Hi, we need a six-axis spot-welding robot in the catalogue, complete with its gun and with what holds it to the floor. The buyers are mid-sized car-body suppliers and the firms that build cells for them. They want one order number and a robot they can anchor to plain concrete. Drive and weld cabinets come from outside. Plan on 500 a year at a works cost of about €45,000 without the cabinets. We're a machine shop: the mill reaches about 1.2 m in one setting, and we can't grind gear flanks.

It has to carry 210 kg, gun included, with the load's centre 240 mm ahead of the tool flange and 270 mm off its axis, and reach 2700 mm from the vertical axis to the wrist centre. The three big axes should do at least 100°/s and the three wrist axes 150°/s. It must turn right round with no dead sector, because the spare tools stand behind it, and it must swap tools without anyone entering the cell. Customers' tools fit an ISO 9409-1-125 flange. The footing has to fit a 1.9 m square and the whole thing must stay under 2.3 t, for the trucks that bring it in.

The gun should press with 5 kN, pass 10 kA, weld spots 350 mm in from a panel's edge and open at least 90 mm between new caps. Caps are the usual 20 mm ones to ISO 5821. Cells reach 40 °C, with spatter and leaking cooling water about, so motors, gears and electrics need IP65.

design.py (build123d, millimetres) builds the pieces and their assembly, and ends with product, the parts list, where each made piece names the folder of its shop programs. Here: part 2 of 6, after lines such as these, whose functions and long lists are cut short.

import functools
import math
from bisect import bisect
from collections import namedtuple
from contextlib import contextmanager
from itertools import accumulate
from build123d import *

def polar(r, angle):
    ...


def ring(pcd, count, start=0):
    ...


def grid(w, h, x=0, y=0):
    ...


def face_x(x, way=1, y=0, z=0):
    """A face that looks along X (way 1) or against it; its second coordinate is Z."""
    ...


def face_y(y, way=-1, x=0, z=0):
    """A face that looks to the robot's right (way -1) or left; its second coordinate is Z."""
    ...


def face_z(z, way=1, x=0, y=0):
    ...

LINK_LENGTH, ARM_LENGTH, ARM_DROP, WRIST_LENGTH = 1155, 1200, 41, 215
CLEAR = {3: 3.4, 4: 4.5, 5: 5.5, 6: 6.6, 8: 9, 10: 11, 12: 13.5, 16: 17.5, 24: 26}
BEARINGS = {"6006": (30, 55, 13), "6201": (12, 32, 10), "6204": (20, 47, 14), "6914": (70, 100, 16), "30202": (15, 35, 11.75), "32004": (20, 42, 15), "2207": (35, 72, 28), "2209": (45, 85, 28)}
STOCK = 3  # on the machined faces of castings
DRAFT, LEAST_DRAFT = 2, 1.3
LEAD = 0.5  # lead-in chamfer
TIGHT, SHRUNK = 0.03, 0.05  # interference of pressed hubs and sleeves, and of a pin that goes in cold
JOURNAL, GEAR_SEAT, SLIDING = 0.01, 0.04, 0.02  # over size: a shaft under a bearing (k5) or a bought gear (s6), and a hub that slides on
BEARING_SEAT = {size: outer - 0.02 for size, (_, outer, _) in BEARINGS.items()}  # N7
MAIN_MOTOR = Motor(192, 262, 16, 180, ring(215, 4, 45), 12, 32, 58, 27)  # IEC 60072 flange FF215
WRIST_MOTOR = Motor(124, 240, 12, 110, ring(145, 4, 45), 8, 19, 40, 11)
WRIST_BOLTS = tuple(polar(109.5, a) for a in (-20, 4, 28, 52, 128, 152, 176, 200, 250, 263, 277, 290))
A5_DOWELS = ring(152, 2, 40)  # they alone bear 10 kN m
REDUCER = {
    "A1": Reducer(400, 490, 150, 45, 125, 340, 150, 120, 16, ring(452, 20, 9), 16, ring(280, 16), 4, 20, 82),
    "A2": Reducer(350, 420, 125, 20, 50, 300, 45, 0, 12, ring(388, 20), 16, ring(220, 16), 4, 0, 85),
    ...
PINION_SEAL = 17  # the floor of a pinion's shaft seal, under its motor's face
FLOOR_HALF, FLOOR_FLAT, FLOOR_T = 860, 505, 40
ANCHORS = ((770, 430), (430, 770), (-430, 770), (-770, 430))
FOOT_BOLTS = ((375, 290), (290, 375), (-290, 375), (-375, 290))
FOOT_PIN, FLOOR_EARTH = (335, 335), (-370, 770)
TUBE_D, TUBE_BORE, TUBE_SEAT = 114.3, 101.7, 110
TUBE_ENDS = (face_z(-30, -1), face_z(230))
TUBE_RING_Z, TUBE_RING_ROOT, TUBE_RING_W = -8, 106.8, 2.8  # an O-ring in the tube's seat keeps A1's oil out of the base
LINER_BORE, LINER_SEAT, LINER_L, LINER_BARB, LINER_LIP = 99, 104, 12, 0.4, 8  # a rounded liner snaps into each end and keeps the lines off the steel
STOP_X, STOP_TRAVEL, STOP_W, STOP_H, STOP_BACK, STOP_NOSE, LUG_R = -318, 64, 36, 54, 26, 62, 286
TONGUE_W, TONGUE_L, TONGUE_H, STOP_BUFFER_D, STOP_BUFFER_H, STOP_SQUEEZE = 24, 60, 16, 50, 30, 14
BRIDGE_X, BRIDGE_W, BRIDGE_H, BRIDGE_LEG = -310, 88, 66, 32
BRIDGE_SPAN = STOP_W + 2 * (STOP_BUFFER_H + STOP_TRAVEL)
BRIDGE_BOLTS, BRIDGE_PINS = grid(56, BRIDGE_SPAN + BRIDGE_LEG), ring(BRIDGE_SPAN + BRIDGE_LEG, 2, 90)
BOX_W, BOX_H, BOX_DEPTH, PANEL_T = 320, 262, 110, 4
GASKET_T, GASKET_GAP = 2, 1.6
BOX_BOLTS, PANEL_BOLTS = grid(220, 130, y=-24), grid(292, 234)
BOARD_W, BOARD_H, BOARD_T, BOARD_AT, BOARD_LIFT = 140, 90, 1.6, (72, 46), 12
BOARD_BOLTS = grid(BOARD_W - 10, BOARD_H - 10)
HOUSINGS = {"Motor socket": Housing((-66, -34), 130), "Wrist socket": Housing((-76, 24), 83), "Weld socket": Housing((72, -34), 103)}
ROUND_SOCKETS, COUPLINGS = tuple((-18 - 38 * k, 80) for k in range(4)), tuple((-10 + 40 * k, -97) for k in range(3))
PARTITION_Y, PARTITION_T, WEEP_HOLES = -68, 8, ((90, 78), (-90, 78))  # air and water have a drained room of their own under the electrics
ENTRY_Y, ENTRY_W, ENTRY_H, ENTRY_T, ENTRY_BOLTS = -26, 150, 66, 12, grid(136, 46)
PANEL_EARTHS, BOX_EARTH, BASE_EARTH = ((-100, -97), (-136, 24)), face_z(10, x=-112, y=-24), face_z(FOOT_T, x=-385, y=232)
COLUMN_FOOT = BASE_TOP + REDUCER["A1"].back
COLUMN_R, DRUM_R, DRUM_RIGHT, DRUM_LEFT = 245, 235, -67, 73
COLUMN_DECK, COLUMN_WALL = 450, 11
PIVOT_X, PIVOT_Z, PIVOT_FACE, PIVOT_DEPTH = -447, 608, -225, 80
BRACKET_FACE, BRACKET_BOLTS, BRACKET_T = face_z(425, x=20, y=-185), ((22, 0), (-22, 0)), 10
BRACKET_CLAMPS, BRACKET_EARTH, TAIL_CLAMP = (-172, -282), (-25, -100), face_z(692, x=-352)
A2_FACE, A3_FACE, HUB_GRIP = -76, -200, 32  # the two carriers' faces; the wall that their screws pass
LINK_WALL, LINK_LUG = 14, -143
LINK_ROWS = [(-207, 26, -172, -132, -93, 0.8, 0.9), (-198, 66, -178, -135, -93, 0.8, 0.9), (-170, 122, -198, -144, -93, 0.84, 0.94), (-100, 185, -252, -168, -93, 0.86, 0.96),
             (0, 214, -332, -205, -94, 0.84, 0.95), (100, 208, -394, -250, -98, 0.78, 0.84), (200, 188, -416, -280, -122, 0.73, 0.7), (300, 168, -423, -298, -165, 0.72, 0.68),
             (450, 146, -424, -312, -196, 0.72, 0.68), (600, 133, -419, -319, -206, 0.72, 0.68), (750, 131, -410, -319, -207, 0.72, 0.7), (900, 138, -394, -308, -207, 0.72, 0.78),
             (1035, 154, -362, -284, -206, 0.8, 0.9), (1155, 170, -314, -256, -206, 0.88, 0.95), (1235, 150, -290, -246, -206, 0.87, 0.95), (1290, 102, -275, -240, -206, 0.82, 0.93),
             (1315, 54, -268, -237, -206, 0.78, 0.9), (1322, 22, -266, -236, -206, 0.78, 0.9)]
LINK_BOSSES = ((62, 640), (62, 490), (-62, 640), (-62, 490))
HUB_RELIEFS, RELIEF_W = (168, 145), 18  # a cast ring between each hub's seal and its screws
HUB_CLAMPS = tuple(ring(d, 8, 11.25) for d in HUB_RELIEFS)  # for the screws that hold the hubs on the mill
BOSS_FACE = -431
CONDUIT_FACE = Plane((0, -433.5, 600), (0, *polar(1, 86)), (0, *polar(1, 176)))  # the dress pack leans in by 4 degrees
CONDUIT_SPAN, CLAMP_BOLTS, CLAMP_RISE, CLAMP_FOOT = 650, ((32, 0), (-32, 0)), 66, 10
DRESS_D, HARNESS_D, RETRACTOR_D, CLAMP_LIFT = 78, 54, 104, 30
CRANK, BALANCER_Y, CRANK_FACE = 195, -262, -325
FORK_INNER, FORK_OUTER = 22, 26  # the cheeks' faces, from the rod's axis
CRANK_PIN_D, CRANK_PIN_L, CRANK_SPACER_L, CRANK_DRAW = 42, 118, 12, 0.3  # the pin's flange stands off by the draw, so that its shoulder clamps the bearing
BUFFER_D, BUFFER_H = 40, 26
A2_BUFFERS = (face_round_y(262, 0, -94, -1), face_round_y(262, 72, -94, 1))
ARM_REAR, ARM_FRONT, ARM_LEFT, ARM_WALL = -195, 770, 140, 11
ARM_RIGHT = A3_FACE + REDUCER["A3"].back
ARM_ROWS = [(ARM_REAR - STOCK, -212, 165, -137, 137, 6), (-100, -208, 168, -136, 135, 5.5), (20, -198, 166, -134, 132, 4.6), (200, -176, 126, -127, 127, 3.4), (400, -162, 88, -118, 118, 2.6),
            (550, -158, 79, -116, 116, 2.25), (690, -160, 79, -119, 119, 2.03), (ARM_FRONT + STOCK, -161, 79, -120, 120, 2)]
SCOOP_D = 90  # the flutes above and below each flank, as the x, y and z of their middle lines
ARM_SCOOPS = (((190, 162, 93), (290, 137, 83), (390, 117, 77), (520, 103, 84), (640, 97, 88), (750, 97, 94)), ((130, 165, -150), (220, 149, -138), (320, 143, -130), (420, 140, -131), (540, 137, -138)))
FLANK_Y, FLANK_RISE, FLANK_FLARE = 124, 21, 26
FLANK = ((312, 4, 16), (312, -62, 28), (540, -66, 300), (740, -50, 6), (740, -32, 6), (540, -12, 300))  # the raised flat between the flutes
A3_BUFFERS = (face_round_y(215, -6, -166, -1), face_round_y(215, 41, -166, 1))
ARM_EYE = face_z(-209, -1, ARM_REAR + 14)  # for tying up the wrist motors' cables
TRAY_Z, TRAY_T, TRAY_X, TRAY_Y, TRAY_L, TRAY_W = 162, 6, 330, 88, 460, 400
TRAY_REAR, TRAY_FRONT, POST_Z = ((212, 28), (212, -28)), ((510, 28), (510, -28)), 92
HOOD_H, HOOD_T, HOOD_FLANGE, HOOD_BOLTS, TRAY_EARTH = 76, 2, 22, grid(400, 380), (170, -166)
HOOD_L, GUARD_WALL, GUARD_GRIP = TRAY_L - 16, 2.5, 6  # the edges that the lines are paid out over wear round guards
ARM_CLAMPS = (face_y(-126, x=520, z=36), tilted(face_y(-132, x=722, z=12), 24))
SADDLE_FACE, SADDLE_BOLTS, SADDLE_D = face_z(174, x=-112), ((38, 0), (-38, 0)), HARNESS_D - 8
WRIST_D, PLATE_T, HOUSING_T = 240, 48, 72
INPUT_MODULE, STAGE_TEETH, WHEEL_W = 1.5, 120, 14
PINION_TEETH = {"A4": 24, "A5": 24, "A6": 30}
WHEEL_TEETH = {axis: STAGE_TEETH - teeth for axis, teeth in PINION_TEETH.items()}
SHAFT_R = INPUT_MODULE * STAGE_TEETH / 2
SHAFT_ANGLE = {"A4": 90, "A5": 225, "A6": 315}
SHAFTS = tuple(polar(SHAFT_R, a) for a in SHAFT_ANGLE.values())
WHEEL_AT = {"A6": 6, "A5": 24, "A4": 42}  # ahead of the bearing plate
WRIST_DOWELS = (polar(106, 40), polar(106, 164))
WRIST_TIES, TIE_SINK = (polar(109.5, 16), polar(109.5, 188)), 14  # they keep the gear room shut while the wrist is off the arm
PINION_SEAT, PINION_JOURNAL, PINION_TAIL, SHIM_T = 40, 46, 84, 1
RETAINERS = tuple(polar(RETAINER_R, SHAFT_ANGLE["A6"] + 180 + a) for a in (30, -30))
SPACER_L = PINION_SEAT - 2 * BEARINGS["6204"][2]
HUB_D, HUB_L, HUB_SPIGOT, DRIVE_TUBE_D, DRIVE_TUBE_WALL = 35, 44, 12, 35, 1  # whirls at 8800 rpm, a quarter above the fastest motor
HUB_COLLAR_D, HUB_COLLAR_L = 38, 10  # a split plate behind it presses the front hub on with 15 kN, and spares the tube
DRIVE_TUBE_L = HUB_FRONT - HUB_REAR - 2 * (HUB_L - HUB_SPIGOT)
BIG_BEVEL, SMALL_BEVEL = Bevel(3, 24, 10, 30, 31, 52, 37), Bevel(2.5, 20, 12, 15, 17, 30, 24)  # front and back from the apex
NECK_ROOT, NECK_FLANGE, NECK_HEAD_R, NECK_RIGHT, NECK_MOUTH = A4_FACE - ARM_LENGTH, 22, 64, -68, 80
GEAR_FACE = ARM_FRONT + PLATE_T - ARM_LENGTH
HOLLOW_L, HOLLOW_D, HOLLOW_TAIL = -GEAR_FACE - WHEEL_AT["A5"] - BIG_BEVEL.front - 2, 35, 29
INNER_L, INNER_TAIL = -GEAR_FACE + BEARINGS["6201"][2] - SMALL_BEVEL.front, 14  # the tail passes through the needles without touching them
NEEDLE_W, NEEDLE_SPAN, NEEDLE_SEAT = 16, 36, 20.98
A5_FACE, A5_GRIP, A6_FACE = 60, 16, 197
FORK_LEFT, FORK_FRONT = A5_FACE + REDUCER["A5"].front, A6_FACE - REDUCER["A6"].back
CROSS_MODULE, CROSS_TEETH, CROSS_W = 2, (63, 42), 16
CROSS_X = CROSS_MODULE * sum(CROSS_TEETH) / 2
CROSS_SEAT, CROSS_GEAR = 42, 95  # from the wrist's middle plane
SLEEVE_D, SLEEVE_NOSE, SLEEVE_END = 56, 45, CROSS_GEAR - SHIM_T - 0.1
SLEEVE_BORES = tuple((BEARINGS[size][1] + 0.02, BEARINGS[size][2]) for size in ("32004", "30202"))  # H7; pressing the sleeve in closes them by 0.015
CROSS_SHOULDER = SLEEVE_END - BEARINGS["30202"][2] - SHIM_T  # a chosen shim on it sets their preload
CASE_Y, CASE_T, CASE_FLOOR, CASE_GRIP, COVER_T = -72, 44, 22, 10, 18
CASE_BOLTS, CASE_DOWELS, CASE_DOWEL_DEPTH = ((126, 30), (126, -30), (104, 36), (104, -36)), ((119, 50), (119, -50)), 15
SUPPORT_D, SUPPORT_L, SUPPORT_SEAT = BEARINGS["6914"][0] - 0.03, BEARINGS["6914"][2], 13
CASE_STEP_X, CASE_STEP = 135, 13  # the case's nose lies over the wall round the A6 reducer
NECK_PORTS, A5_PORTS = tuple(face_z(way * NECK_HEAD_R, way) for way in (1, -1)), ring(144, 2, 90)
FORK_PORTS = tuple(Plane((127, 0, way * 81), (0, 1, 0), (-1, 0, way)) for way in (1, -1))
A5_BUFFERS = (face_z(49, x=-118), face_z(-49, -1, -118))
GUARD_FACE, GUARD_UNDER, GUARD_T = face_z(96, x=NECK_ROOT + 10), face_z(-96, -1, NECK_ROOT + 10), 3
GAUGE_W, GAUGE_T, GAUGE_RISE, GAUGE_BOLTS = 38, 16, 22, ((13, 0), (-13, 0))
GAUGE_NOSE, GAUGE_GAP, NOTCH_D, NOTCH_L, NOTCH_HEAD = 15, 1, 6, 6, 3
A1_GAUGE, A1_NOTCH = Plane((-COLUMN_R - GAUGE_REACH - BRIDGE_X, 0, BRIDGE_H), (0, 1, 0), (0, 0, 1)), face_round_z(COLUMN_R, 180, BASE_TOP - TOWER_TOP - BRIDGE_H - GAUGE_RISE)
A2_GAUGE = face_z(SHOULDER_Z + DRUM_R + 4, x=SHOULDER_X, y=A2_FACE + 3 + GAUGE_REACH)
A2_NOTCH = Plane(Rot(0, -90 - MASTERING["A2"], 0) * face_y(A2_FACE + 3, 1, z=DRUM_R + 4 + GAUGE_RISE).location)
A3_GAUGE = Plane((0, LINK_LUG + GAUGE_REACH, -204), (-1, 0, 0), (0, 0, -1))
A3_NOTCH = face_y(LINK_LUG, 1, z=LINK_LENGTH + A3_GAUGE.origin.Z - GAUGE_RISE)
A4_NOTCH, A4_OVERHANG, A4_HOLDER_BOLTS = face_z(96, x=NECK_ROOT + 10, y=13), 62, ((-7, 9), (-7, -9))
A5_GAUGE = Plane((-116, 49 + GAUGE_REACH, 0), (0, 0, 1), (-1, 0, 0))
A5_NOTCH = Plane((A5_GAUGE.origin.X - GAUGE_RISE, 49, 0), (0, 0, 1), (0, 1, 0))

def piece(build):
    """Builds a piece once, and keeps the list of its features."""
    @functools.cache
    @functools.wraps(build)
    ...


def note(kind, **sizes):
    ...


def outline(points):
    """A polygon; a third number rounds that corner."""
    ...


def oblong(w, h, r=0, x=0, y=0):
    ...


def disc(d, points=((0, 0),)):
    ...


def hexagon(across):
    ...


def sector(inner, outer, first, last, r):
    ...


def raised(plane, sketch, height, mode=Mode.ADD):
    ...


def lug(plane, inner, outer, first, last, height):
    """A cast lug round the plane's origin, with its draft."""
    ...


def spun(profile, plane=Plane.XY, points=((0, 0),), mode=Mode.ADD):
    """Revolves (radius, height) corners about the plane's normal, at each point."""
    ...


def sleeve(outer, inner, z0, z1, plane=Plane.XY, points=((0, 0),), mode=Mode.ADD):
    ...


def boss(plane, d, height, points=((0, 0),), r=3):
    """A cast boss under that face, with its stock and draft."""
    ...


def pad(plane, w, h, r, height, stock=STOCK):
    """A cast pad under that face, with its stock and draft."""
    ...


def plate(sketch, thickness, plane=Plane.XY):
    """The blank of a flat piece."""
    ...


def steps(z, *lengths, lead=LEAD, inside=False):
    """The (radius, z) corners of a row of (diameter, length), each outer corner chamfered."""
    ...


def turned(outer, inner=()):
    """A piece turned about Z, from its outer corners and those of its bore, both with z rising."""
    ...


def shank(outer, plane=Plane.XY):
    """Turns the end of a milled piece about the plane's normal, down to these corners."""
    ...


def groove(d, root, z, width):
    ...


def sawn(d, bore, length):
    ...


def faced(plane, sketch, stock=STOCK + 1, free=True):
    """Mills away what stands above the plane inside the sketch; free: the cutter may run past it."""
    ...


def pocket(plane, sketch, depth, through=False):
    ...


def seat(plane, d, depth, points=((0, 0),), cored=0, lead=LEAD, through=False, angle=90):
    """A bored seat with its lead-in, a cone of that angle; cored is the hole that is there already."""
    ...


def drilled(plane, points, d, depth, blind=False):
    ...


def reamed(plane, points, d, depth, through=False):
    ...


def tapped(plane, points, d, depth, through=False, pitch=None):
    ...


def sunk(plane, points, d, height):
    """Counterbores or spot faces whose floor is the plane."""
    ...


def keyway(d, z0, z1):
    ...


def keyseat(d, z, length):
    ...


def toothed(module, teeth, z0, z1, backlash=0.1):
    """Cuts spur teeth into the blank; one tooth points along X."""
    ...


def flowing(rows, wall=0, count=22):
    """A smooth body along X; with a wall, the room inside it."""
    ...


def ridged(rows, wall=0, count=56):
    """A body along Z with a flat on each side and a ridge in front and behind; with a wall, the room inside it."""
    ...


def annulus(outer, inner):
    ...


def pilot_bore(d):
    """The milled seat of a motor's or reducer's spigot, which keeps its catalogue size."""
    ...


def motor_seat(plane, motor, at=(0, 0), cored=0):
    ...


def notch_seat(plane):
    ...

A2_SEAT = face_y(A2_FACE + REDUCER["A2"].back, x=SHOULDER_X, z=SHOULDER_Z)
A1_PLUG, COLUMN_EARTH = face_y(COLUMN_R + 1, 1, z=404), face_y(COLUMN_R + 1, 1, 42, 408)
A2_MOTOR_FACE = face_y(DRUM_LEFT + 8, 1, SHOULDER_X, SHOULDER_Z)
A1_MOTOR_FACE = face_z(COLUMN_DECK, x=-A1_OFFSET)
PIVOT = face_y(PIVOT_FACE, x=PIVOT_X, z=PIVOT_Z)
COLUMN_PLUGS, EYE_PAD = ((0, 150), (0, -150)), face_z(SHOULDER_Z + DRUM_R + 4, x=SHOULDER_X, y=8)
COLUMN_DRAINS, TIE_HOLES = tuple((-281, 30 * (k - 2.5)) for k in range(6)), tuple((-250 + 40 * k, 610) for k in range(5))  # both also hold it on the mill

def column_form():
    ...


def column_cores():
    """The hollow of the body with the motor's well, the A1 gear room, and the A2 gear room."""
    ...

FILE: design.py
@piece
def make_column():
    a1, a2, under = REDUCER["A1"], REDUCER["A2"], face_z(COLUMN_FOOT, -1)
    with BuildPart() as part:
        add(column_form())
        add(list(column_cores()), mode=Mode.SUBTRACT)
        faced(under, annulus(500, 384))
        seat(under, pilot_bore(a1.body), 20, cored=a1.body - 2 * STOCK)
        tapped(under, a1.case_bolts, 16, 33)
        seat(face_z(417, -1), 130, 16, cored=110, lead=0)  # the cable tube's seal
        seat(face_z(433, -1), 118, 16, cored=110, lead=0, through=True)
        faced(A1_MOTOR_FACE, oblong(204, 204, 25), free=False)
        motor_seat(A1_MOTOR_FACE, MAIN_MOTOR)
        seat(A1_MOTOR_FACE.offset(-5), 62, PINION_SEAL - 5)
        sunk(A1_MOTOR_FACE.offset(-60), [(0, 0)], 50, 60 - PINION_SEAL)
        faced(A2_MOTOR_FACE, oblong(210, 350))
        seat(A2_MOTOR_FACE, MAIN_MOTOR.pilot, 5)
        seat(A2_MOTOR_FACE.offset(-5), 62, PINION_SEAL - 5)
        seat(A2_MOTOR_FACE.offset(-PINION_SEAL), 54, 29 - PINION_SEAL, lead=0, through=True)
        tapped(A2_MOTOR_FACE, MAIN_MOTOR.bolts, 12, 20)
        tapped(A2_MOTOR_FACE, COLUMN_PLUGS, 16, 28, through=True, pitch=1.5)
        faced(A2_SEAT, annulus(424, 330), free=False)
        seat(A2_SEAT, a2.body, 22, cored=a2.body - 2 * STOCK)
        tapped(A2_SEAT, a2.case_bolts, 12, 24)
        tapped(A1_PLUG, [(0, 0)], 16, 14, pitch=1.5)  # A1 is filled to this hole's edge, with its input gears 18 of their 20 in oil
        drilled(A1_PLUG, [(0, 0)], 14, 92)
        tapped(COLUMN_EARTH, [(0, 0)], 8, 14)
        faced(TAIL_CLAMP, oblong(100, 46, 14), free=False)
        tapped(TAIL_CLAMP, CLAMP_BOLTS, 8, 20, through=True)
        faced(PIVOT, annulus(120, 36), free=False)
        seat(PIVOT, BEARINGS["2209"][0] - SHRUNK, PIVOT_DEPTH, cored=37)
        drilled(face_y(140, 1), [(-PIVOT_X, PIVOT_Z)], 9, 30)  # for a fixture screw, and to drive the pin out
        for way in (1, -1):  # for cable ties
            drilled(face_y(way * 170, way), [(-way * x, z) for x, z in TIE_HOLES], 9, 56)
        tapped(EYE_PAD, [(0, 0)], 16, 24)  # for a fixture screw and a lifting eye
        tapped(A2_GAUGE, GAUGE_BOLTS, 5, 12)
        drilled(face_z(COLUMN_DECK), COLUMN_DRAINS, 9, COLUMN_DECK - COLUMN_FOOT + STOCK)
        faced(BRACKET_FACE, oblong(110, 96, 11, y=-26), 12, free=False)
        tapped(BRACKET_FACE, BRACKET_BOLTS, 10, 17)
    return part.part


# ================================================================ link arm
LINK_FEET = (face_y(A2_FACE + REDUCER["A2"].spigot, 1), face_y(A3_FACE + REDUCER["A3"].spigot, 1, z=LINK_LENGTH))
CRANK_PIN = face_y(CRANK_FACE, x=-CRANK)
CRANK_BOLTS = ring(56, 4, 45)
CRANK_SHOULDER = BALANCER_Y - CRANK_FACE - BEARINGS["2207"][2] / 2
CRANK_FLOOR = CRANK_SHOULDER + BEARINGS["2207"][2] + CRANK_SPACER_L
CONDUIT_SEATS = [Plane(CONDUIT_FACE.location * Pos(end * CONDUIT_SPAN / 2, 0, -lift)) for end, lift in ((-1, CLAMP_LIFT), (1, 0))]


def hub_reliefs():
    with BuildPart() as part:
        for foot, d in zip(LINK_FEET, HUB_RELIEFS):
            inner, outer = (d - RELIEF_W) / 2, (d + RELIEF_W) / 2
            spun([(inner, STOCK + 1), (inner, -8, 2), (outer, -8, 2), (outer, STOCK + 1)], foot)
    return part.solids()


@functools.cache
def link_arm_form():
    with BuildPart() as part:
        add(ridged(LINK_ROWS))
        spun([(0, STOCK), (DRUM_R, STOCK), (DRUM_R, -26, 10), (190, -34), (0, -34)], LINK_FEET[0])
        boss(LINK_FEET[1], 304, 24)
        spun([(0, STOCK), (66, STOCK, 14), (66, -140, 14), (0, -140)], CRANK_PIN)
        raised(face_y(A2_FACE + 3), sector(DRUM_R - 22, 286, 0, 72, 4), 42)  # carries the A2 buffers
        raised(face_y(LINK_LUG, z=LINK_LENGTH), outline([(0, -188), (40, -189, 6), (50, -236, 6), (0, -240), (-50, -236, 6), (-40, -189, 6)]), 80)  # meets the A3 buffers
        pad(face_x(174, y=-250, z=LINK_LENGTH + 62), 24, 80, 7, 50, stock=0)  # the nose on the head's rim
        boss(face_y(BOSS_FACE + STOCK), 30, 22, LINK_BOSSES)
        for face in CONDUIT_SEATS:
            boss(face.offset(-STOCK), 30, 30, CLAMP_BOLTS)
        add(hub_reliefs(), mode=Mode.SUBTRACT)
    return part.part


@functools.cache
def link_arm_core():
    with BuildPart() as part:
        add(ridged(LINK_ROWS[3:13], LINK_WALL, 30))
        raised(face_y(0), oblong(500, 700), HUB_GRIP + STOCK - A2_FACE + 6, Mode.SUBTRACT)
        sleeve(120, 0, -134, 0, CRANK_PIN, mode=Mode.SUBTRACT)
        sleeve(204, 0, -FORK_INNER - 8, FORK_OUTER + 8, face_y(BALANCER_Y, x=-CRANK), mode=Mode.SUBTRACT)  # a web in front of the rod's eye ties both cheeks to the shell
        spun([(0, 0), (134, 0, 6), (137, 330), (0, 345)], face_y(A2_FACE - HUB_GRIP - STOCK))
        mouth = outline([(120, 120, 119), (-120, 120, 119), (-120, -45, 100), (-42, -152, 40), (42, -152, 40), (120, -45, 100)])
        raised(face_y(A3_FACE - HUB_GRIP - STOCK, z=LINK_LENGTH), mouth, 200)
        for side in (1, -1):  # the print's draft
            raised(face_z(990), outline([(0, -430), (side * 130, -424), (side * 130, -440), (0, -440)]), 290, Mode.SUBTRACT)
        # the fork for the counterbalance's rod
        raised(face_y(BALANCER_Y + FORK_INNER), outline([(-330, 200), (-330, -200), (-118, -200), (-144, -40, 40), (-144, 18, 50), (-275, 200)]), FORK_INNER + FORK_OUTER)
    return part.part


@piece
def make_link_arm():
    with BuildPart() as part:
        add(link_arm_form())
        add(link_arm_core(), mode=Mode.SUBTRACT)
        for foot, reducer, d, relief, clamps in zip(LINK_FEET, (REDUCER["A2"], REDUCER["A3"]), (2 * DRUM_R + 4, 310), HUB_RELIEFS, HUB_CLAMPS):
            drilled(foot, clamps, 9, reducer.spigot + HUB_GRIP + STOCK)
            faced(foot, annulus(d, relief + RELIEF_W))
            seat(foot, pilot_bore(reducer.carrier), reducer.spigot, cored=relief + RELIEF_W + 14)
            faced(foot.offset(-reducer.spigot), disc(relief - RELIEF_W + 2), reducer.spigot + STOCK + 1, free=False)
            faced(face_y(foot.origin.Y - reducer.spigot - HUB_GRIP, z=foot.origin.Z), disc(26, reducer.carrier_bolts), free=False)
            drilled(foot.offset(-reducer.spigot), reducer.carrier_bolts, CLEAR[16], HUB_GRIP)
        oil = face_y(A3_FACE - HUB_GRIP, z=LINK_LENGTH)  # A3's oil level, through the reducer's carrier
        faced(oil, disc(26), free=False)
        tapped(oil, [(0, 0)], 16, HUB_GRIP, through=True, pitch=1.5)
        faced(CRANK_PIN, disc(76), 32, free=False)
        seat(CRANK_PIN, CRANK_PIN_D, CRANK_FLOOR)
        seat(CRANK_PIN.offset(-CRANK_FLOOR), BEARINGS["2207"][0], CRANK_PIN_L + 2 - CRANK_FLOOR, lead=0)
        tapped(CRANK_PIN, CRANK_BOLTS, 6, 14)
        tapped(face_y(BOSS_FACE), LINK_BOSSES, 8, 33, through=True)
        for face in CONDUIT_SEATS:
            tapped(face, CLAMP_BOLTS, 8, 18)
        for end in A2_BUFFERS:
            tapped(end, [(0, 0)], 10, 18)
        for face in (A2_NOTCH, A3_NOTCH):
            notch_seat(face)
    return part.part


# ================================================================ arm
A3_SEAT, A3_MOTOR_FACE = face_y(ARM_RIGHT), face_y(ARM_LEFT, 1)
ARM_BACK, ARM_NOSE = face_x(ARM_REAR, -1, z=-ARM_DROP), face_x(ARM_FRONT, z=-ARM_DROP)
A3_POT = REDUCER["A3"].length - REDUCER["A3"].back + 2


def arm_body(wall=0):
    """The fluted tube; with a wall, the room inside it."""
    with BuildPart() as part:
        add(flowing(ARM_ROWS, wall))
        for side in (1, -1):
            for line in ARM_SCOOPS:
                loft([face_x(x, side, side * y, z) * disc(SCOOP_D + 2 * wall) for x, y, z in line], mode=Mode.SUBTRACT)
    return part.part


def arm_flank(side):
    with BuildSketch() as foot:
        add(outline(FLANK))
        offset(amount=FLANK_FLARE)
    with BuildPart() as part:
        loft([face_y(side * FLANK_Y) * outline(FLANK), face_y(side * (FLANK_Y - FLANK_RISE)) * foot.sketch], ruled=True)
        fillet(part.faces().sort_by_distance((FLANK[2][0], side * FLANK_Y, -ARM_DROP))[0].edges(), 5)
    return part.part


@functools.cache
def arm_form():
    with BuildPart() as part:
        add([arm_body(), arm_flank(1), arm_flank(-1)])
        spun([(0, STOCK), (161, STOCK, 3), (163, -90), (0, -90)], A3_SEAT)
        pad(A3_MOTOR_FACE, 200, 200, 20, 40)
        lug(face_y(0), 165, 241, -7.7, 42.7, 190)  # carries the A3 buffers
        lug(face_y(0), 130, 220, -4, 39, 142)
        pad(face_z(TRAY_Z, x=TRAY_REAR[0][0]), 44, 90, 10, 60)
        pad(face_z(POST_Z, x=TRAY_FRONT[0][0]), 44, 90, 10, 28)
        for clamp in ARM_CLAMPS:
            pad(clamp, 88, 34, 14, 62)
        pad(SADDLE_FACE, 100, 36, 12, 18)
        foot = A3_GAUGE.origin.Z - STOCK  # the rib under the elbow, for the A3 gauge
        loft([face_y(y) * outline([(w + 20, -165), (w, foot - drop, 5), (-w, foot - drop, 5), (-w - 20, -165)]) for y, w, drop in ((0, 27, 3), (A3_GAUGE.origin.Y - 10, 24, 0))], ruled=True)
        loft([face_y(y) * outline([(w + 20, -165), (w, foot - drop, 5), (-w, foot - drop, 5), (-w - 20, -165)]) for y, w, drop in ((0, 27, 3), (50, 24, -10))], ruled=True)
        r = REDUCER["A3"].body / 2 - STOCK
        spun([(0, STOCK + 1), (r + 1, STOCK + 1), (r - 1, STOCK - A3_POT, 4), (0, STOCK - A3_POT)], A3_SEAT, mode=Mode.SUBTRACT)
    return part.part


@functools.cache
def arm_core():
    with BuildPart() as part:
        add(arm_body(ARM_WALL))
        raised(ARM_BACK.offset(-24), oblong(500, 600), 60, Mode.SUBTRACT)
        raised(ARM_NOSE.offset(-34), oblong(500, 600), 60, Mode.SUBTRACT)
        spun([(0, 0), (172, 0), (172, -36), (148, -40), (146, -A3_POT - 11, 8), (0, -A3_POT - 11)], A3_SEAT, mode=Mode.SUBTRACT)
        raised(A3_MOTOR_FACE, oblong(190, 190, 20), -32, Mode.SUBTRACT)
        sleeve(94, 0, -60, 30, ARM_NOSE)
        sleeve(54, 0, -60, 30, ARM_BACK, SHAFTS)
        sleeve(DRIVE_TUBE_D + 7, 0, -520, -34, ARM_NOSE, SHAFTS)  # room round the drive tubes
        spun([(0, -60), (62, -60), (62, 0), (59, 60), (0, 60)], A3_MOTOR_FACE)
    return part.part


@piece
def make_arm():
    # the foundry heat-treats it to T6: its threads shear at 180 MPa; the reducers' screws load them with 91 at most
    reducer = REDUCER["A3"]
    with BuildPart() as part:
        add(arm_form())
        add(arm_core(), mode=Mode.SUBTRACT)
        faced(A3_SEAT, annulus(328, 250), free=False)
        seat(A3_SEAT, reducer.body, A3_POT - 8, cored=reducer.body - 10)
        seat(A3_SEAT.offset(8 - A3_POT), reducer.body, 8, lead=0)
        seat(A3_SEAT.offset(-A3_POT), 62, 8)
        seat(A3_SEAT.offset(-A3_POT - 8), 50, 3, lead=0, through=True)
        tapped(A3_SEAT, reducer.case_bolts, 12, 30)
        faced(A3_MOTOR_FACE, oblong(210, 210))
        seat(A3_MOTOR_FACE, MAIN_MOTOR.pilot, 5, cored=120)
        tapped(A3_MOTOR_FACE, MAIN_MOTOR.bolts, MAIN_MOTOR.screw, 22)
        faced(ARM_BACK, oblong(290, 400, y=18))
        for at in SHAFTS:
            motor_seat(ARM_BACK, WRIST_MOTOR, at, cored=52)
        seat(ARM_BACK.offset(-5), 60, 19, SHAFTS, cored=52, lead=0, through=True)
        faced(ARM_NOSE, annulus(250, 90))
        seat(ARM_NOSE, 100, 6, cored=94)
        seat(ARM_NOSE, HUB_COLLAR_D + 3, 35, SHAFTS, lead=0)
        tapped(ARM_NOSE, WRIST_BOLTS, 10, 24)
        for z, points in ((TRAY_Z, TRAY_REAR), (POST_Z, TRAY_FRONT)):
            faced(face_z(z), oblong(54, 100, 11, x=points[0][0]), free=False)
            tapped(face_z(z), points, 8, 16)
        for clamp in ARM_CLAMPS:
            faced(clamp, oblong(96, 42, 14), free=False)
            tapped(clamp, CLAMP_BOLTS, 8, 17)
        for end in A3_BUFFERS:
            sunk(end, [(0, 0)], BUFFER_D + 4, STOCK + 1)
            tapped(end, [(0, 0)], 10, 18)
        faced(SADDLE_FACE, oblong(108, 44))
        tapped(SADDLE_FACE, SADDLE_BOLTS, 6, 11)
        faced(A3_GAUGE, oblong(84, 30, 11), STOCK + 2, free=False)
        sunk(ARM_EYE, [(0, 0)], 20, 4)
        tapped(ARM_EYE, [(0, 0)], 6, 12)
        tapped(A3_GAUGE, GAUGE_BOLTS, 5, 12)
    return part.part


# ================================================================ wrist castings
NECK_BACK, NECK_LEFT = face_x(NECK_ROOT - REDUCER["A4"].spigot, -1), face_y(A5_FACE + REDUCER["A5"].spigot, 1)
CAP_X = 41


@functools.cache
def wrist_neck_form():
    root, seat_x = NECK_BACK.origin.X - STOCK, NECK_ROOT + NECK_FLANGE + 2
    with BuildPart() as part:
        spun([(0, root), (100, root), (95, seat_x - 0.4, 4), (63, seat_x + 3, 3), (55, -168, 200), (50, -115, 200), (50, -20), (0, -20)], face_x(0))
        spun([(0, NECK_RIGHT - STOCK - 2), (NECK_HEAD_R, NECK_RIGHT - 2, 10), (NECK_HEAD_R, A5_FACE - A5_GRIP - 3.6, 2), (92, A5_FACE - A5_GRIP - 1, 4), (92, NECK_LEFT.origin.Y + STOCK), (0, NECK_LEFT.origin.Y + STOCK)], face_y(0, 1))
        spun([(0, 0), (SUPPORT_D / 2 + STOCK, 0), (SUPPORT_D / 2 + STOCK, SUPPORT_L + STOCK - 1, 2), (0, SUPPORT_L + STOCK + 2)], face_y(NECK_RIGHT))
        for flat in (GUARD_FACE, GUARD_UNDER, A4_NOTCH):
            spun([(0, 0), (7, 0), (8, 4), (0, 4)], flat, mode=Mode.SUBTRACT)
        for flat in A5_BUFFERS:
            spun([(0, 0), (16, 0), (17, 4), (0, 4)], flat, mode=Mode.SUBTRACT)
    return part.part


@functools.cache
def wrist_neck_core():
    with BuildPart() as part:
        spun([(0, -272), (24, -270), (24, -212), (38, -198, 8), (35, -92, 8), (24, -76), (24, -52), (40, -52, 3), (40, 20), (37, 32), (37, 106), (0, 110)], face_x(0))
        sleeve(73, 0, 0, 100, face_y(0, 1))
    return part.part


@piece
def make_wrist_neck():
    a4, a5, big, wide = REDUCER["A4"], REDUCER["A5"], BEARING_SEAT["6006"], BEARINGS["6006"][2]
    with BuildPart() as part:
        add(wrist_neck_form())
        add(wrist_neck_core(), mode=Mode.SUBTRACT)
        faced(NECK_BACK, annulus(206, 44))
        seat(NECK_BACK, pilot_bore(a4.carrier), a4.spigot, cored=46)
        seat(face_x(NECK_ROOT, -1), big, wide + 1, cored=46)
        drilled(face_x(NECK_ROOT, -1), a4.carrier_bolts, CLEAR[10], NECK_FLANGE + 3)
        sleeve(204, 130, 0, 6, face_x(NECK_ROOT + NECK_FLANGE), mode=Mode.SUBTRACT)
        note("back face", plane=face_x(NECK_ROOT, -1), d=130, outer=200, depth=NECK_FLANGE, width=6)
        seat(face_x(NECK_HEAD_R + 6), NECK_MOUTH, NECK_HEAD_R + 6 - CAP_X, cored=72, lead=0)
        seat(face_x(CAP_X), NECK_MOUTH - 2, 20, cored=72, lead=0)
        seat(face_x(-BIG_BEVEL.back), big, wide, cored=46, lead=0)
        faced(NECK_LEFT, annulus(190, 68))
        seat(NECK_LEFT, pilot_bore(a5.carrier), a5.spigot, cored=70)
        seat(face_y(A5_FACE, 1), NECK_MOUTH - 1, A5_FACE - 2, cored=70, lead=0)
        faced(face_y(NECK_RIGHT - SUPPORT_L), disc(80), STOCK + 3)
        shank([(SUPPORT_D / 2, 0), (SUPPORT_D / 2, SUPPORT_L - LEAD), (SUPPORT_D / 2 - LEAD, SUPPORT_L)], face_y(NECK_RIGHT))
        seat(face_y(NECK_RIGHT - SUPPORT_L), SLEEVE_D, SUPPORT_L - NECK_RIGHT - CROSS_SEAT)
        seat(face_y(-CROSS_SEAT), SLEEVE_D - 2, 14, lead=0)
        sunk(face_y(A5_FACE - A5_GRIP), a5.carrier_bolts, 18, 5)
        drilled(face_y(A5_FACE, 1), [(-u, v) for u, v in a5.carrier_bolts], CLEAR[10], A5_GRIP)
        reamed(face_y(A5_FACE, 1), [(-u, v) for u, v in A5_DOWELS], 12, A5_GRIP + 4, through=True)
        for flat in (GUARD_FACE, GUARD_UNDER):
            tapped(flat, [(0, 0)], 4, 7)
        for flat in A5_BUFFERS:
            tapped(flat, [(0, 0)], 6, 7)
        for port in NECK_PORTS:
            tapped(port, [(0, 0)], 16, 27, through=True, pitch=1.5)
        sunk(A5_NOTCH, [(0, 0)], 14, 5)
        for flat in (A4_NOTCH, A5_NOTCH):
            notch_seat(flat)
    return part.part


def drafted_web(corners, right, left):
    """An outline in XZ between two faces that are drafted from the parting at Z = 0."""
    less = 120 * math.tan(math.radians(LEAST_DRAFT))
    with BuildPart() as part:
        raised(face_y(left + 1), outline(corners), left - right + 2)
        raised(face_x(0), outline([(right, 0), (right + less, -120), (left - less, -120), (left, 0), (left - less, 120), (right + less, 120)]), 200, Mode.INTERSECT)
    return part.part

@functools.cache
def wrist_fork_form():
    with BuildPart() as part:
        spun([(0, 112), (66, 112, 6), (98, 144, 8), (98, FORK_FRONT + STOCK), (0, FORK_FRONT + STOCK)], face_x(0))
        spun([(0, A5_FACE + 3), (90, A5_FACE + 3), (118, A5_FACE + 6, 5), (118, FORK_LEFT + STOCK), (0, FORK_LEFT + STOCK)], face_y(0, 1))
        add(drafted_web([(30, 112), (30, -112), (164, -48, 6), (164, 48, 6)], A5_FACE + 5, FORK_LEFT - 1))
        # the bridge is a wedge, so that the neck can swing 125 degrees each way
        add(drafted_web([(68, 5), (68, -5), (112, -64, 20), (160, -60), (160, 60), (112, 64, 20)], CASE_Y - STOCK - 1, 28))
        add(drafted_web([(97, 42, 6), (96, 0), (97, -42, 6), (112, -63, 20), (160, -59), (160, 59), (112, 63, 20)], 18, A5_FACE + 12))
    return part.part


@functools.cache
def wrist_fork_cores():
    with BuildPart() as a5_room:
        r = REDUCER["A5"].body / 2 - STOCK
        spun([(0, A5_FACE - 28), (r, A5_FACE - 20), (r, FORK_LEFT + 30), (0, FORK_LEFT + 30)], face_y(0, 1))
    with BuildPart() as a6_room:
        r = REDUCER["A6"].body / 2 - STOCK
        spun([(0, 92), (22, 92, 6), (23, 144), (r, 145, 3), (r, FORK_FRONT + 30), (0, FORK_FRONT + 30)], face_x(0))
    return a5_room.part, a6_room.part


@piece
def make_wrist_fork():
    a5, a6 = REDUCER["A5"], REDUCER["A6"]
    left, front, right = face_y(FORK_LEFT, 1), face_x(FORK_FRONT), face_y(CASE_Y)
    with BuildPart() as part:
        add(wrist_fork_form())
        add(list(wrist_fork_cores()), mode=Mode.SUBTRACT)
        faced(front, annulus(204, 118))
        seat(front, pilot_bore(a6.body), a6.length - a6.back + 2, cored=44)
        seat(front.offset(a6.back - a6.length - 2), SLEEVE_D, 36, cored=42, lead=0)
        tapped(front, a6.case_bolts, 8, 17)
        faced(left, annulus(240, 176), free=False)
        seat(left, pilot_bore(a5.body), FORK_LEFT - A5_FACE - 3, cored=a5.body - 2 * STOCK, through=True)
        tapped(left, a5.case_bolts, 8, 15)
        faced(right.offset(CASE_STEP - 0.3), oblong(116, 150, 11, x=106), 27 - CASE_STEP, free=False)
        faced(right, oblong(CASE_STEP_X - 48, 150, 11, x=(CASE_STEP_X + 48) / 2), CASE_STEP, free=False)
        seat(right, SLEEVE_D, -CASE_Y - CROSS_SEAT, [(CROSS_X, 0)])
        seat(face_y(-CROSS_SEAT), SLEEVE_D - 2, CROSS_SEAT - 6, [(CROSS_X, 0)], lead=0)
        tapped(right, CASE_BOLTS, 6, 14)
        reamed(right, CASE_DOWELS, 12, CASE_DOWEL_DEPTH)
        faced(A5_GAUGE, oblong(60, 30))
        tapped(A5_GAUGE, GAUGE_BOLTS, 5, 12)
        for port in FORK_PORTS:
            tapped(port, [(0, 0)], 16, 28, through=True, pitch=1.5)
    return part.part


# ================================================================ floor plate and the base's fittings
@piece
def make_floor_plate_half():
    # the plate is wider than the cutting table, so it is welded from two halves
    top = face_z(FLOOR_T)
    with BuildPart() as part:
        plate(outline([(FLOOR_HALF, 0), (FLOOR_HALF, FLOOR_FLAT), (FLOOR_FLAT, FLOOR_HALF), (-FLOOR_FLAT, FLOOR_HALF), (-FLOOR_HALF, FLOOR_FLAT), (-FLOOR_HALF, 0)]), FLOOR_T)
        drilled(top, ANCHORS, 25, FLOOR_T)
        tapped(top, FOOT_BOLTS, 24, FLOOR_T, through=True)
        reamed(top, [FOOT_PIN], 20, FLOOR_T, through=True)
        tapped(top, [FLOOR_EARTH], 8, 14)
    return part.part


@piece
def make_cable_tube():
    low, high = (end.origin.Z for end in TUBE_ENDS)
    mouth = (LINER_SEAT, LINER_L + 1)
    with BuildPart() as part:
        turned(steps(low, (TUBE_SEAT + 2 * TIGHT, -low), (TUBE_D, high - 44), (TUBE_SEAT, 44), lead=1), steps(low, mouth, (TUBE_BORE, high - low - 2 * mouth[1]), mouth, inside=True))
        for z in (low + LINER_L - 4, high - LINER_L):
            groove(LINER_SEAT, LINER_SEAT + 1, z, 4)
        groove(TUBE_SEAT + 2 * TIGHT, TUBE_RING_ROOT, TUBE_RING_Z - TUBE_RING_W / 2, TUBE_RING_W)
    return part.part


LUG_T, LUG_BOLTS = 20, REDUCER["A1"].case_bolts[:2] + REDUCER["A1"].case_bolts[-2:]
STOP_BUFFERS = tuple(face_y(way * STOP_W / 2, way, z=STOP_H / 2) for way in (-1, 1))


@piece
def make_stop_lug():
    with BuildSketch() as plan:
        add(sector(204, COLUMN_R, -33, 33, 8))
        add(oblong(LUG_R - 220, STOP_W, 4, x=(LUG_R + 220) / 2))
        fillet([v for v in plan.vertices() if abs(v.Y) < STOP_W and abs(v.X - COLUMN_R) < 2], 11)
    with BuildPart() as part:
        plate(plan.sketch, LUG_T)
        drilled(face_z(LUG_T), LUG_BOLTS, CLEAR[16], LUG_T)
    return part.part


@piece
def make_trailing_stop():
    # the column's lug drags it along the tower's groove until its buffer meets the bridge, so that A1 makes more than a turn
    length, middle = STOP_BACK + STOP_NOSE, (STOP_NOSE - STOP_BACK) / 2
    with BuildPart() as part:
        plate(oblong(length, TONGUE_L, 3, x=middle), STOP_H + TONGUE_H, face_z(-TONGUE_H))
        for way in (1, -1):
            pocket(face_z(STOP_H), oblong(length + 28, 28, 11, x=middle, y=way * (STOP_W + 28) / 2), STOP_H + 1)
            pocket(face_z(-TONGUE_H, -1), oblong(62, TONGUE_L + 28, 11, x=way * (TONGUE_W + 62) / 2), TONGUE_H)
        tapped(STOP_BUFFERS[0], [(0, 0)], 10, STOP_W, through=True)
    return part.part


@piece
def make_spacer(outer, inner, length):
    with BuildPart() as part:
        turned(steps(0, (outer, length)), steps(0, (inner, length), inside=True))
    return part.part


@piece
def make_stop_bridge():
    """Its legs take the trailing stop's blow, and its roof keeps the stop in its groove."""
    with BuildPart() as part:
        plate(oblong(BRIDGE_W, BRIDGE_SPAN + 2 * BRIDGE_LEG, 10), BRIDGE_H, face_z(BRIDGE_H, -1))
        pocket(face_z(0, -1), oblong(BRIDGE_W + 24, BRIDGE_SPAN, 11), STOP_H + 0.4)
        reamed(face_z(0, -1), BRIDGE_PINS, 16, 22.5)
        drilled(face_z(0, -1), BRIDGE_BOLTS, CLEAR[16], BRIDGE_H)
        tapped(A1_GAUGE, GAUGE_BOLTS, 5, BRIDGE_H - STOP_H - 0.4, through=True)
    return part.part


PANEL = Plane((0, 0, BOX_DEPTH), (1, 0, 0), (0, *polar(1, 82)))


def box_mouths(inset=0):
    """The openings of the wet room and of the electrics' room."""
    with BuildSketch() as mouth:
        Rectangle(BOX_W - 14 - 2 * inset, BOX_H - 14 - 2 * inset)
        with Locations(*grid(BOX_W - 14, BOX_H - 14)):
            Rectangle(38 + 2 * inset, 38 + 2 * inset, mode=Mode.SUBTRACT)
        with Locations((0, PARTITION_Y)):
            Rectangle(BOX_W, PARTITION_T + 2 * inset, mode=Mode.SUBTRACT)
        fillet(mouth.vertices(), 7)
    return mouth.sketch.faces().sort_by(Axis.Y)


@functools.cache
def connector_box_form():
    with BuildPart() as part:
        loft([face_z(-STOCK) * oblong(BOX_W + 6, BOX_H + 6, 17), PANEL.offset(STOCK) * oblong(BOX_W, BOX_H, 14)], ruled=True)
        for floor, mouth in zip(box_mouths(3.5), box_mouths()):
            loft([face_z(10) * floor, PANEL.offset(STOCK) * mouth], ruled=True, mode=Mode.SUBTRACT)
        for w, h, x, y in ((ENTRY_W - 30, ENTRY_H - 14, 0, ENTRY_Y), (90, 30, 30, -94)):  # the ways of the cables and of the hoses into the base
            loft([face_z(z) * oblong(w + grow, h + grow, 14, x, y) for z, grow in ((-STOCK, 0), (10, 2))], ruled=True, mode=Mode.SUBTRACT)
    return part.part


@piece
def make_connector_box():
    with BuildPart() as part:
        add(connector_box_form())
        faced(face_z(0, -1), oblong(BOX_W + 14, BOX_H + 14))
        drilled(face_z(0, -1), [(u, -v) for u, v in BOX_BOLTS], CLEAR[8], 10)
        faced(PANEL, oblong(BOX_W + 8, BOX_H + 8))
        tapped(PANEL, PANEL_BOLTS, 6, 14)
        tapped(face_z(0, -1), [(BOX_EARTH.origin.X, -BOX_EARTH.origin.Y)], 6, 10, through=True)
        tapped(face_z(0, -1, y=ENTRY_Y), ENTRY_BOLTS, 5, 10, through=True)
        sunk(face_z(9), BOX_BOLTS, 18, 2)  # for the sealing washers
        drilled(face_y(-BOX_H / 2 - 3), WEEP_HOLES, 8, 16)
    return part.part


@piece
def make_panel_gasket():
    with BuildPart() as part:
        plate(oblong(BOX_W, BOX_H, 14), GASKET_T)
        for mouth in box_mouths():
            pocket(face_z(GASKET_T), mouth, GASKET_T, through=True)
        drilled(face_z(GASKET_T), PANEL_BOLTS, CLEAR[6], GASKET_T)
    return part.part


@piece
def make_connector_panel():
    top = face_z(PANEL_T)
    with BuildPart() as part:
        plate(oblong(BOX_W, BOX_H, 14), PANEL_T)
        drilled(top, PANEL_BOLTS, CLEAR[6], PANEL_T)
        drilled(top, ROUND_SOCKETS + COUPLINGS, 25.5, PANEL_T)
        for at, span in HOUSINGS.values():
            pocket(top, oblong(span - 17, 36, 3, *at), PANEL_T, through=True)
            tapped(top, grid(span, 32, *at), 4, PANEL_T, through=True)
        tapped(top, PANEL_EARTHS, 6, PANEL_T, through=True)
        tapped(top, [(BOARD_AT[0] + u, BOARD_AT[1] + v) for u, v in BOARD_BOLTS], 3, PANEL_T, through=True)
    return part.part


@piece
def make_resolver_board():
    with BuildPart() as part:
        plate(oblong(BOARD_W, BOARD_H), BOARD_T)
        drilled(face_z(BOARD_T), BOARD_BOLTS, 3.2, BOARD_T)
    return part.part


# ================================================================ mastering
@piece
def make_gauge_holder():
    with BuildPart() as part:
        plate(oblong(GAUGE_W, GAUGE_T, 3), GAUGE_RISE + 8)
        drilled(face_z(GAUGE_RISE + 8), GAUGE_BOLTS, CLEAR[5], GAUGE_RISE + 8)
        tapped(face_y(GAUGE_T / 2, 1), [(0, GAUGE_RISE)], 8, GAUGE_T, through=True, pitch=1)
    return part.part


@piece
def make_a4_gauge_holder():
    top = face_z(GAUGE_T)
    with BuildPart() as part:
        plate(oblong(24, A4_OVERHANG + 26, 5, -11, A4_OVERHANG / 2 - 5), GAUGE_T)
        drilled(top, A4_HOLDER_BOLTS, CLEAR[5], GAUGE_T)
        tapped(top, [(-A4_NOTCH.origin.Y, A4_OVERHANG)], 8, GAUGE_T, through=True, pitch=1)
    return part.part


@piece
def make_gauge_cartridge():
    tip = -GAUGE_T - GAUGE_NOSE
    with BuildPart() as part:
        stud(8, GAUGE_T - 2, 1)
        raised(Plane.XY, hexagon(11), 4)
        turned(steps(4, (10, 6)))
        spun([(0, tip), (1.5, tip + 1.5), (1.5, tip + 4), (3, tip + 4), (3, 2 - GAUGE_T), (0, 2 - GAUGE_T)])
    return part.part


@piece
def make_notch_pin():
    with BuildPart() as part:
        turned(steps(-NOTCH_L, (NOTCH_D + TIGHT, NOTCH_L), (10, NOTCH_HEAD)))
        raised(face_y(6), outline([(0, NOTCH_HEAD - 1.5), (2.5, NOTCH_HEAD), (-2.5, NOTCH_HEAD)]), 12, Mode.SUBTRACT)
    return part.part


# ================================================================ dress pack
def folded(path, width, t):
    """A strip along Y, bent through right angles at the corners of its middle line in XZ; inside radius t."""
    ways = [(Vector(*b) - Vector(*a)).normalized() for a, b in zip(path, path[1:])]
    sides = []
    for side in (1, -1):
        edge = []
        for k, p in enumerate(path):
            near = ways[max(k - 1, 0):k + 1]
            q = Vector(*p) + sum((Vector(-w.Y, w.X) for w in near), Vector()) * (side * t / 2)
            edge.append((q.X, q.Y) if len(near) == 1 else (q.X, q.Y, t if near[0].cross(near[1]).Z * side > 0 else 2 * t))
        sides.append(edge)
    raised(face_y(width / 2), outline(sides[0] + sides[1][::-1]), width)
    note("folded", path=path, width=width, t=t)


@piece
def make_conduit_bracket():
    top = face_z(BRACKET_T)
    with BuildPart() as part:
        plate(outline([(-46, 18, 8), (-46, -305, 12), (46, -305, 12), (46, 18, 8)]), BRACKET_T)
        drilled(top, BRACKET_BOLTS, CLEAR[10], BRACKET_T)
        tapped(top, [(u, y) for y in BRACKET_CLAMPS for u, _ in CLAMP_BOLTS] + [BRACKET_EARTH], 8, BRACKET_T, through=True)
    return part.part


@piece
def make_guide_tray():
    top = face_z(TRAY_T)
    with BuildPart() as part:
        plate(oblong(TRAY_L, TRAY_W, 8), TRAY_T)
        drilled(top, [(x - TRAY_X, y - TRAY_Y) for x, y in TRAY_REAR + TRAY_FRONT], CLEAR[8], TRAY_T)
        tapped(top, HOOD_BOLTS, 5, TRAY_T, through=True)
        tapped(top, [TRAY_EARTH], 6, TRAY_T, through=True)
    return part.part


@piece
def make_guide_hood():
    edge, wall, low = TRAY_W / 2, TRAY_W / 2 - HOOD_FLANGE, HOOD_T / 2
    with BuildPart() as part:
        folded([(-edge, low), (-wall, low), (-wall, HOOD_H), (wall, HOOD_H), (wall, low), (edge, low)], HOOD_L, HOOD_T)
        drilled(face_z(HOOD_T), [(v, u) for u, v in HOOD_BOLTS], CLEAR[5] + 0.5, HOOD_T)
    return part.part


def make_clamp_spacer():
    return make_spacer(20, CLEAR[8], CLAMP_LIFT)


def make_post():
    return make_spacer(20, CLEAR[8], TRAY_Z - POST_Z)


# ================================================================ wrist drive
@piece
def make_drive_tube():
    with BuildPart() as part:
        sawn(DRIVE_TUBE_D, DRIVE_TUBE_D - 2 * DRIVE_TUBE_WALL, DRIVE_TUBE_L)
    return part.part


@piece
def make_hub(bore, collar=0):
    lengths = [(HUB_COLLAR_D, collar)] * bool(collar) + [(HUB_D, HUB_L - HUB_SPIGOT - collar), (DRIVE_TUBE_D - 2 * DRIVE_TUBE_WALL - 0.2, HUB_SPIGOT)]
    with BuildPart() as part:
        turned(steps(0, *lengths), steps(0, (bore, HUB_L), inside=True))
        keyway(19, 0, HUB_L)
    return part.part


def make_drive_hub():
    return make_hub(gear_bore(19), HUB_COLLAR_L)


def make_motor_hub():
    return make_hub(WRIST_MOTOR.shaft + SLIDING)


@piece
def make_bearing_plate():
    front = face_z(PLATE_T)
    with BuildPart() as part:
        turned(steps(-5, (99.9, 5), (WRIST_D, PLATE_T), lead=1))
        seat(front, BEARING_SEAT["6204"], PINION_SEAT, SHAFTS)
        seat(front.offset(-PINION_SEAT), 40, PLATE_T - PINION_SEAT, SHAFTS, lead=0, through=True)
        tapped(face_z(PLATE_T, 1, *SHAFTS[2]), RETAINERS, 4, 9)
        seat(front, BEARING_SEAT["6201"], BEARINGS["6201"][2])
        seat(front.offset(-BEARINGS["6201"][2]), 27, 3, lead=0)
        drilled(front, WRIST_BOLTS, CLEAR[10], PLATE_T)
        reamed(front, WRIST_DOWELS, 8, 12)
        drilled(front, WRIST_TIES, CLEAR[8], PLATE_T)
        sunk(face_z(TIE_SINK, -1), [(u, -v) for u, v in WRIST_TIES], 15, TIE_SINK)
    return part.part


WRIST_PLUG, WRIST_DRAIN = face_x(WRIST_D / 2 - 3, y=-16, z=30), face_y(1 - WRIST_D / 2, z=46)


@piece
def make_gear_housing():
    a4, front = REDUCER["A4"], face_z(HOUSING_T)
    deep = a4.length - a4.back + 1
    with BuildPart() as part:
        turned(steps(0, (WRIST_D, HOUSING_T), lead=1), steps(0, (152, HOUSING_T - deep), (pilot_bore(a4.body), deep), inside=True))
        seat(front, 42, HOUSING_T, SHAFTS, lead=0, through=True)
        drilled(front, WRIST_BOLTS, CLEAR[10], HOUSING_T)
        drilled(front, WRIST_TIES, CLEAR[8], HOUSING_T)
        reamed(face_z(0, -1), [(u, -v) for u, v in WRIST_DOWELS], 8, 13)
        seat(face_z(0, -1), INPUT_MODULE * (PINION_TEETH["A6"] + 2) + 2, WHEEL_AT["A5"] - 1, [polar(SHAFT_R, -SHAFT_ANGLE["A6"])], cored=40, lead=0)
        sunk(WRIST_DRAIN, [(0, 0)], 16, 2)
        tapped(WRIST_DRAIN, [(0, 0)], 10, 12, pitch=1)
        drilled(WRIST_DRAIN, [(0, 0)], 8, 44)
        sunk(WRIST_PLUG, [(0, 0)], 24, 4)
        tapped(WRIST_PLUG, [(0, 0)], 16, 46, through=True, pitch=1.5)
    return part.part


CLIP_Z, PINION_KEY = -PINION_SEAT - 2 * SHIM_T - 1.4, -65


@piece
def make_pinion_shaft(axis):
    start = WHEEL_AT[axis] - 1
    with BuildPart() as part:
        turned(steps(-PINION_TAIL, (19 + JOURNAL, PINION_TAIL - PINION_JOURNAL), (20 + JOURNAL, PINION_JOURNAL), (26, start), (INPUT_MODULE * (PINION_TEETH[axis] + 2), WHEEL_W + 2)))
        groove(20 + JOURNAL, 19, CLIP_Z - 0.1, 1.3)
        keyseat(19, PINION_KEY, 28)
        toothed(INPUT_MODULE, PINION_TEETH[axis], start, start + WHEEL_W + 2)
    return part.part


def make_a4_pinion_shaft():
    return make_pinion_shaft("A4")


def make_a5_pinion_shaft():
    return make_pinion_shaft("A5")


def make_a6_pinion_shaft():
    return make_pinion_shaft("A6")


@piece
def make_bearing_spacer():
    """Lies between a pinion's outer rings, with the shaft's seal inside and an O-ring outside."""
    with BuildPart() as part:
        turned(steps(0, (46.9, SPACER_L)), steps(0, (40, 1.5), (30, SPACER_L - 10), (35, 7), (40, 1.5), inside=True))
        groove(46.9, 43.8, SPACER_L / 2 - 1.4, 2.8)
    return part.part


def gear_bore(shaft):
    """A keyed gear is pressed on its k5 seat, the smallest ones more lightly."""
    return shaft - (TIGHT if shaft > 20 else JOURNAL)


@piece
def make_spur_gear(module, teeth, width, shaft, hub=0):
    # the flanks of wheels and pinions are not ground after hardening; the bore is ground true to the pitch circle
    rim = (module * (teeth + 2), width)
    with BuildPart() as part:
        turned(steps(-hub, (shaft + 19, hub), rim) if hub else steps(0, rim), steps(-hub, (gear_bore(shaft), hub + width), inside=True))
        keyway(shaft, -hub, width)
        toothed(module, teeth, 0, width)
    return part.part


def make_a4_wheel():
    return make_spur_gear(INPUT_MODULE, WHEEL_TEETH["A4"], WHEEL_W, 50)


def make_a5_wheel():
    return make_spur_gear(INPUT_MODULE, WHEEL_TEETH["A5"], WHEEL_W, HOLLOW_TAIL)


def make_a6_wheel():
    return make_spur_gear(INPUT_MODULE, WHEEL_TEETH["A6"], WHEEL_W, INNER_TAIL, WHEEL_AT["A6"] - SHIM_T - 0.2)


def make_cross_wheel():
    return make_spur_gear(CROSS_MODULE, CROSS_TEETH[0], CROSS_W, 15)


def make_cross_pinion():
    return make_spur_gear(CROSS_MODULE, CROSS_TEETH[1], CROSS_W, 15)


HOLLOW_KEYS = (WHEEL_W / 2, HOLLOW_L - 8)
INNER_KEYS = (BEARINGS["6201"][2] + WHEEL_AT["A6"] + WHEEL_W / 2, INNER_L - 5.5)
INNER_CLIPS = (BEARINGS["6201"][2] + WHEEL_AT["A6"] + WHEEL_W, INNER_L - SMALL_BEVEL.back + SMALL_BEVEL.front - 1.1)  # its gears are pressed up to them
CROSS_KEYS = (SMALL_BEVEL.front + 5.2, CROSS_GEAR + CROSS_W / 2)


@piece
def make_hollow_shaft():
    """Both bearings stop on its body, the mitre gear on the front bearing and the wheel on a circlip; the rear bearing slides over its tail."""
    w, tail, nose = BEARINGS["6006"][2], NECK_ROOT + 1 - GEAR_FACE - WHEEL_AT["A5"], BIG_BEVEL.back - BIG_BEVEL.front - 2
    with BuildPart() as part:
        turned(steps(0, (HOLLOW_TAIL + JOURNAL, tail), (30 + JOURNAL, w), (HOLLOW_D, HOLLOW_L - tail - 2 * w - nose), (30 + JOURNAL, w + nose)), [(9.5, 0), (9.5, HOLLOW_L)])
        groove(HOLLOW_TAIL + JOURNAL, 27.6, WHEEL_W, 1.6)
        reamed(face_z(HOLLOW_L), [(0, 0)], NEEDLE_SEAT, NEEDLE_SPAN + NEEDLE_W + 1)
        for d, z in zip((HOLLOW_TAIL, 30), HOLLOW_KEYS):
            keyseat(d, z, 12)
    return part.part


@piece
def make_inner_shaft():
    d, _, w = BEARINGS["6201"]
    journal, tail, nose = w + SHIM_T + 0.2, INNER_CLIPS[0] + 3, INNER_L - INNER_CLIPS[1] - 0.5
    with BuildPart() as part:
        turned(steps(0, (d + JOURNAL, journal), (INNER_TAIL + JOURNAL, tail - journal), (15, INNER_L - tail - nose), (15 + GEAR_SEAT, nose)))
        groove(INNER_TAIL, 13.4, INNER_CLIPS[0], 1.1)
        groove(15, 14.3, INNER_CLIPS[1], 1.1)
        for seat_d, z in zip((INNER_TAIL, 15), INNER_KEYS):
            keyseat(seat_d, z, 10)
    return part.part


@piece
def make_cross_shaft():
    with BuildPart() as part:
        turned(steps(SMALL_BEVEL.front, (15 + GEAR_SEAT, SMALL_BEVEL.back - SMALL_BEVEL.front), (25, CROSS_SEAT - SMALL_BEVEL.back),
                     (20 + JOURNAL, CROSS_SHOULDER - CROSS_SEAT), (15 + JOURNAL, CROSS_GEAR + CROSS_W + 4 - CROSS_SHOULDER)))
        groove(15 + JOURNAL, 14.3, CROSS_GEAR + CROSS_W, 1.1)
        for z in CROSS_KEYS:
            keyseat(15, z, 10)
    return part.part


@piece
def make_bearing_sleeve():
    """Holds both bearings of a cross shaft, one against each side of its shoulder."""
    (inner, outer), length, held = SLEEVE_BORES, SLEEVE_END - CROSS_SEAT, -NECK_RIGHT - CROSS_SEAT
    with BuildPart() as part:
        turned(steps(0, (SLEEVE_D + TIGHT, held), (SLEEVE_NOSE - TIGHT, length - held)), steps(0, inner, (37, 4), (30, length - inner[1] - outer[1] - 4), outer, inside=True))
    return part.part


GUARD_INSIDE = [(99.8, NECK_ROOT - 1.5), (96.2, NECK_ROOT + 28.3, 19), (60, NECK_ROOT + 54.3)]


@piece
def make_neck_guard():
    """One of two half shells that keep the dress pack off the neck's screws."""
    with BuildPart() as part:
        spun([*GUARD_INSIDE, (60, NECK_ROOT + 58), (99, NECK_ROOT + 30, 22), (102.4, NECK_ROOT + 5), (102.4, NECK_ROOT - 0.5)], face_x(0))
        split(bisect_by=Plane.XY)
        spun([(0, 0), (5.7, 0), (6, 4.2), (0, 4.2)], GUARD_FACE)
        sunk(GUARD_FACE.offset(GUARD_T), [(0, 0)], 7.6, 4)
        drilled(GUARD_FACE.offset(GUARD_T), [(0, 0)], CLEAR[4], GUARD_T)
        spun([(0, -4), (5.4, -4), (5.8, 8), (0, 8)], A4_NOTCH, mode=Mode.SUBTRACT)
    return part.part


def oval():
    return outline([(-90, -96, 85), (96, -76, 160), (164, -45, 18), (164, 45, 18), (96, 76, 160), (-90, 96, 85)])
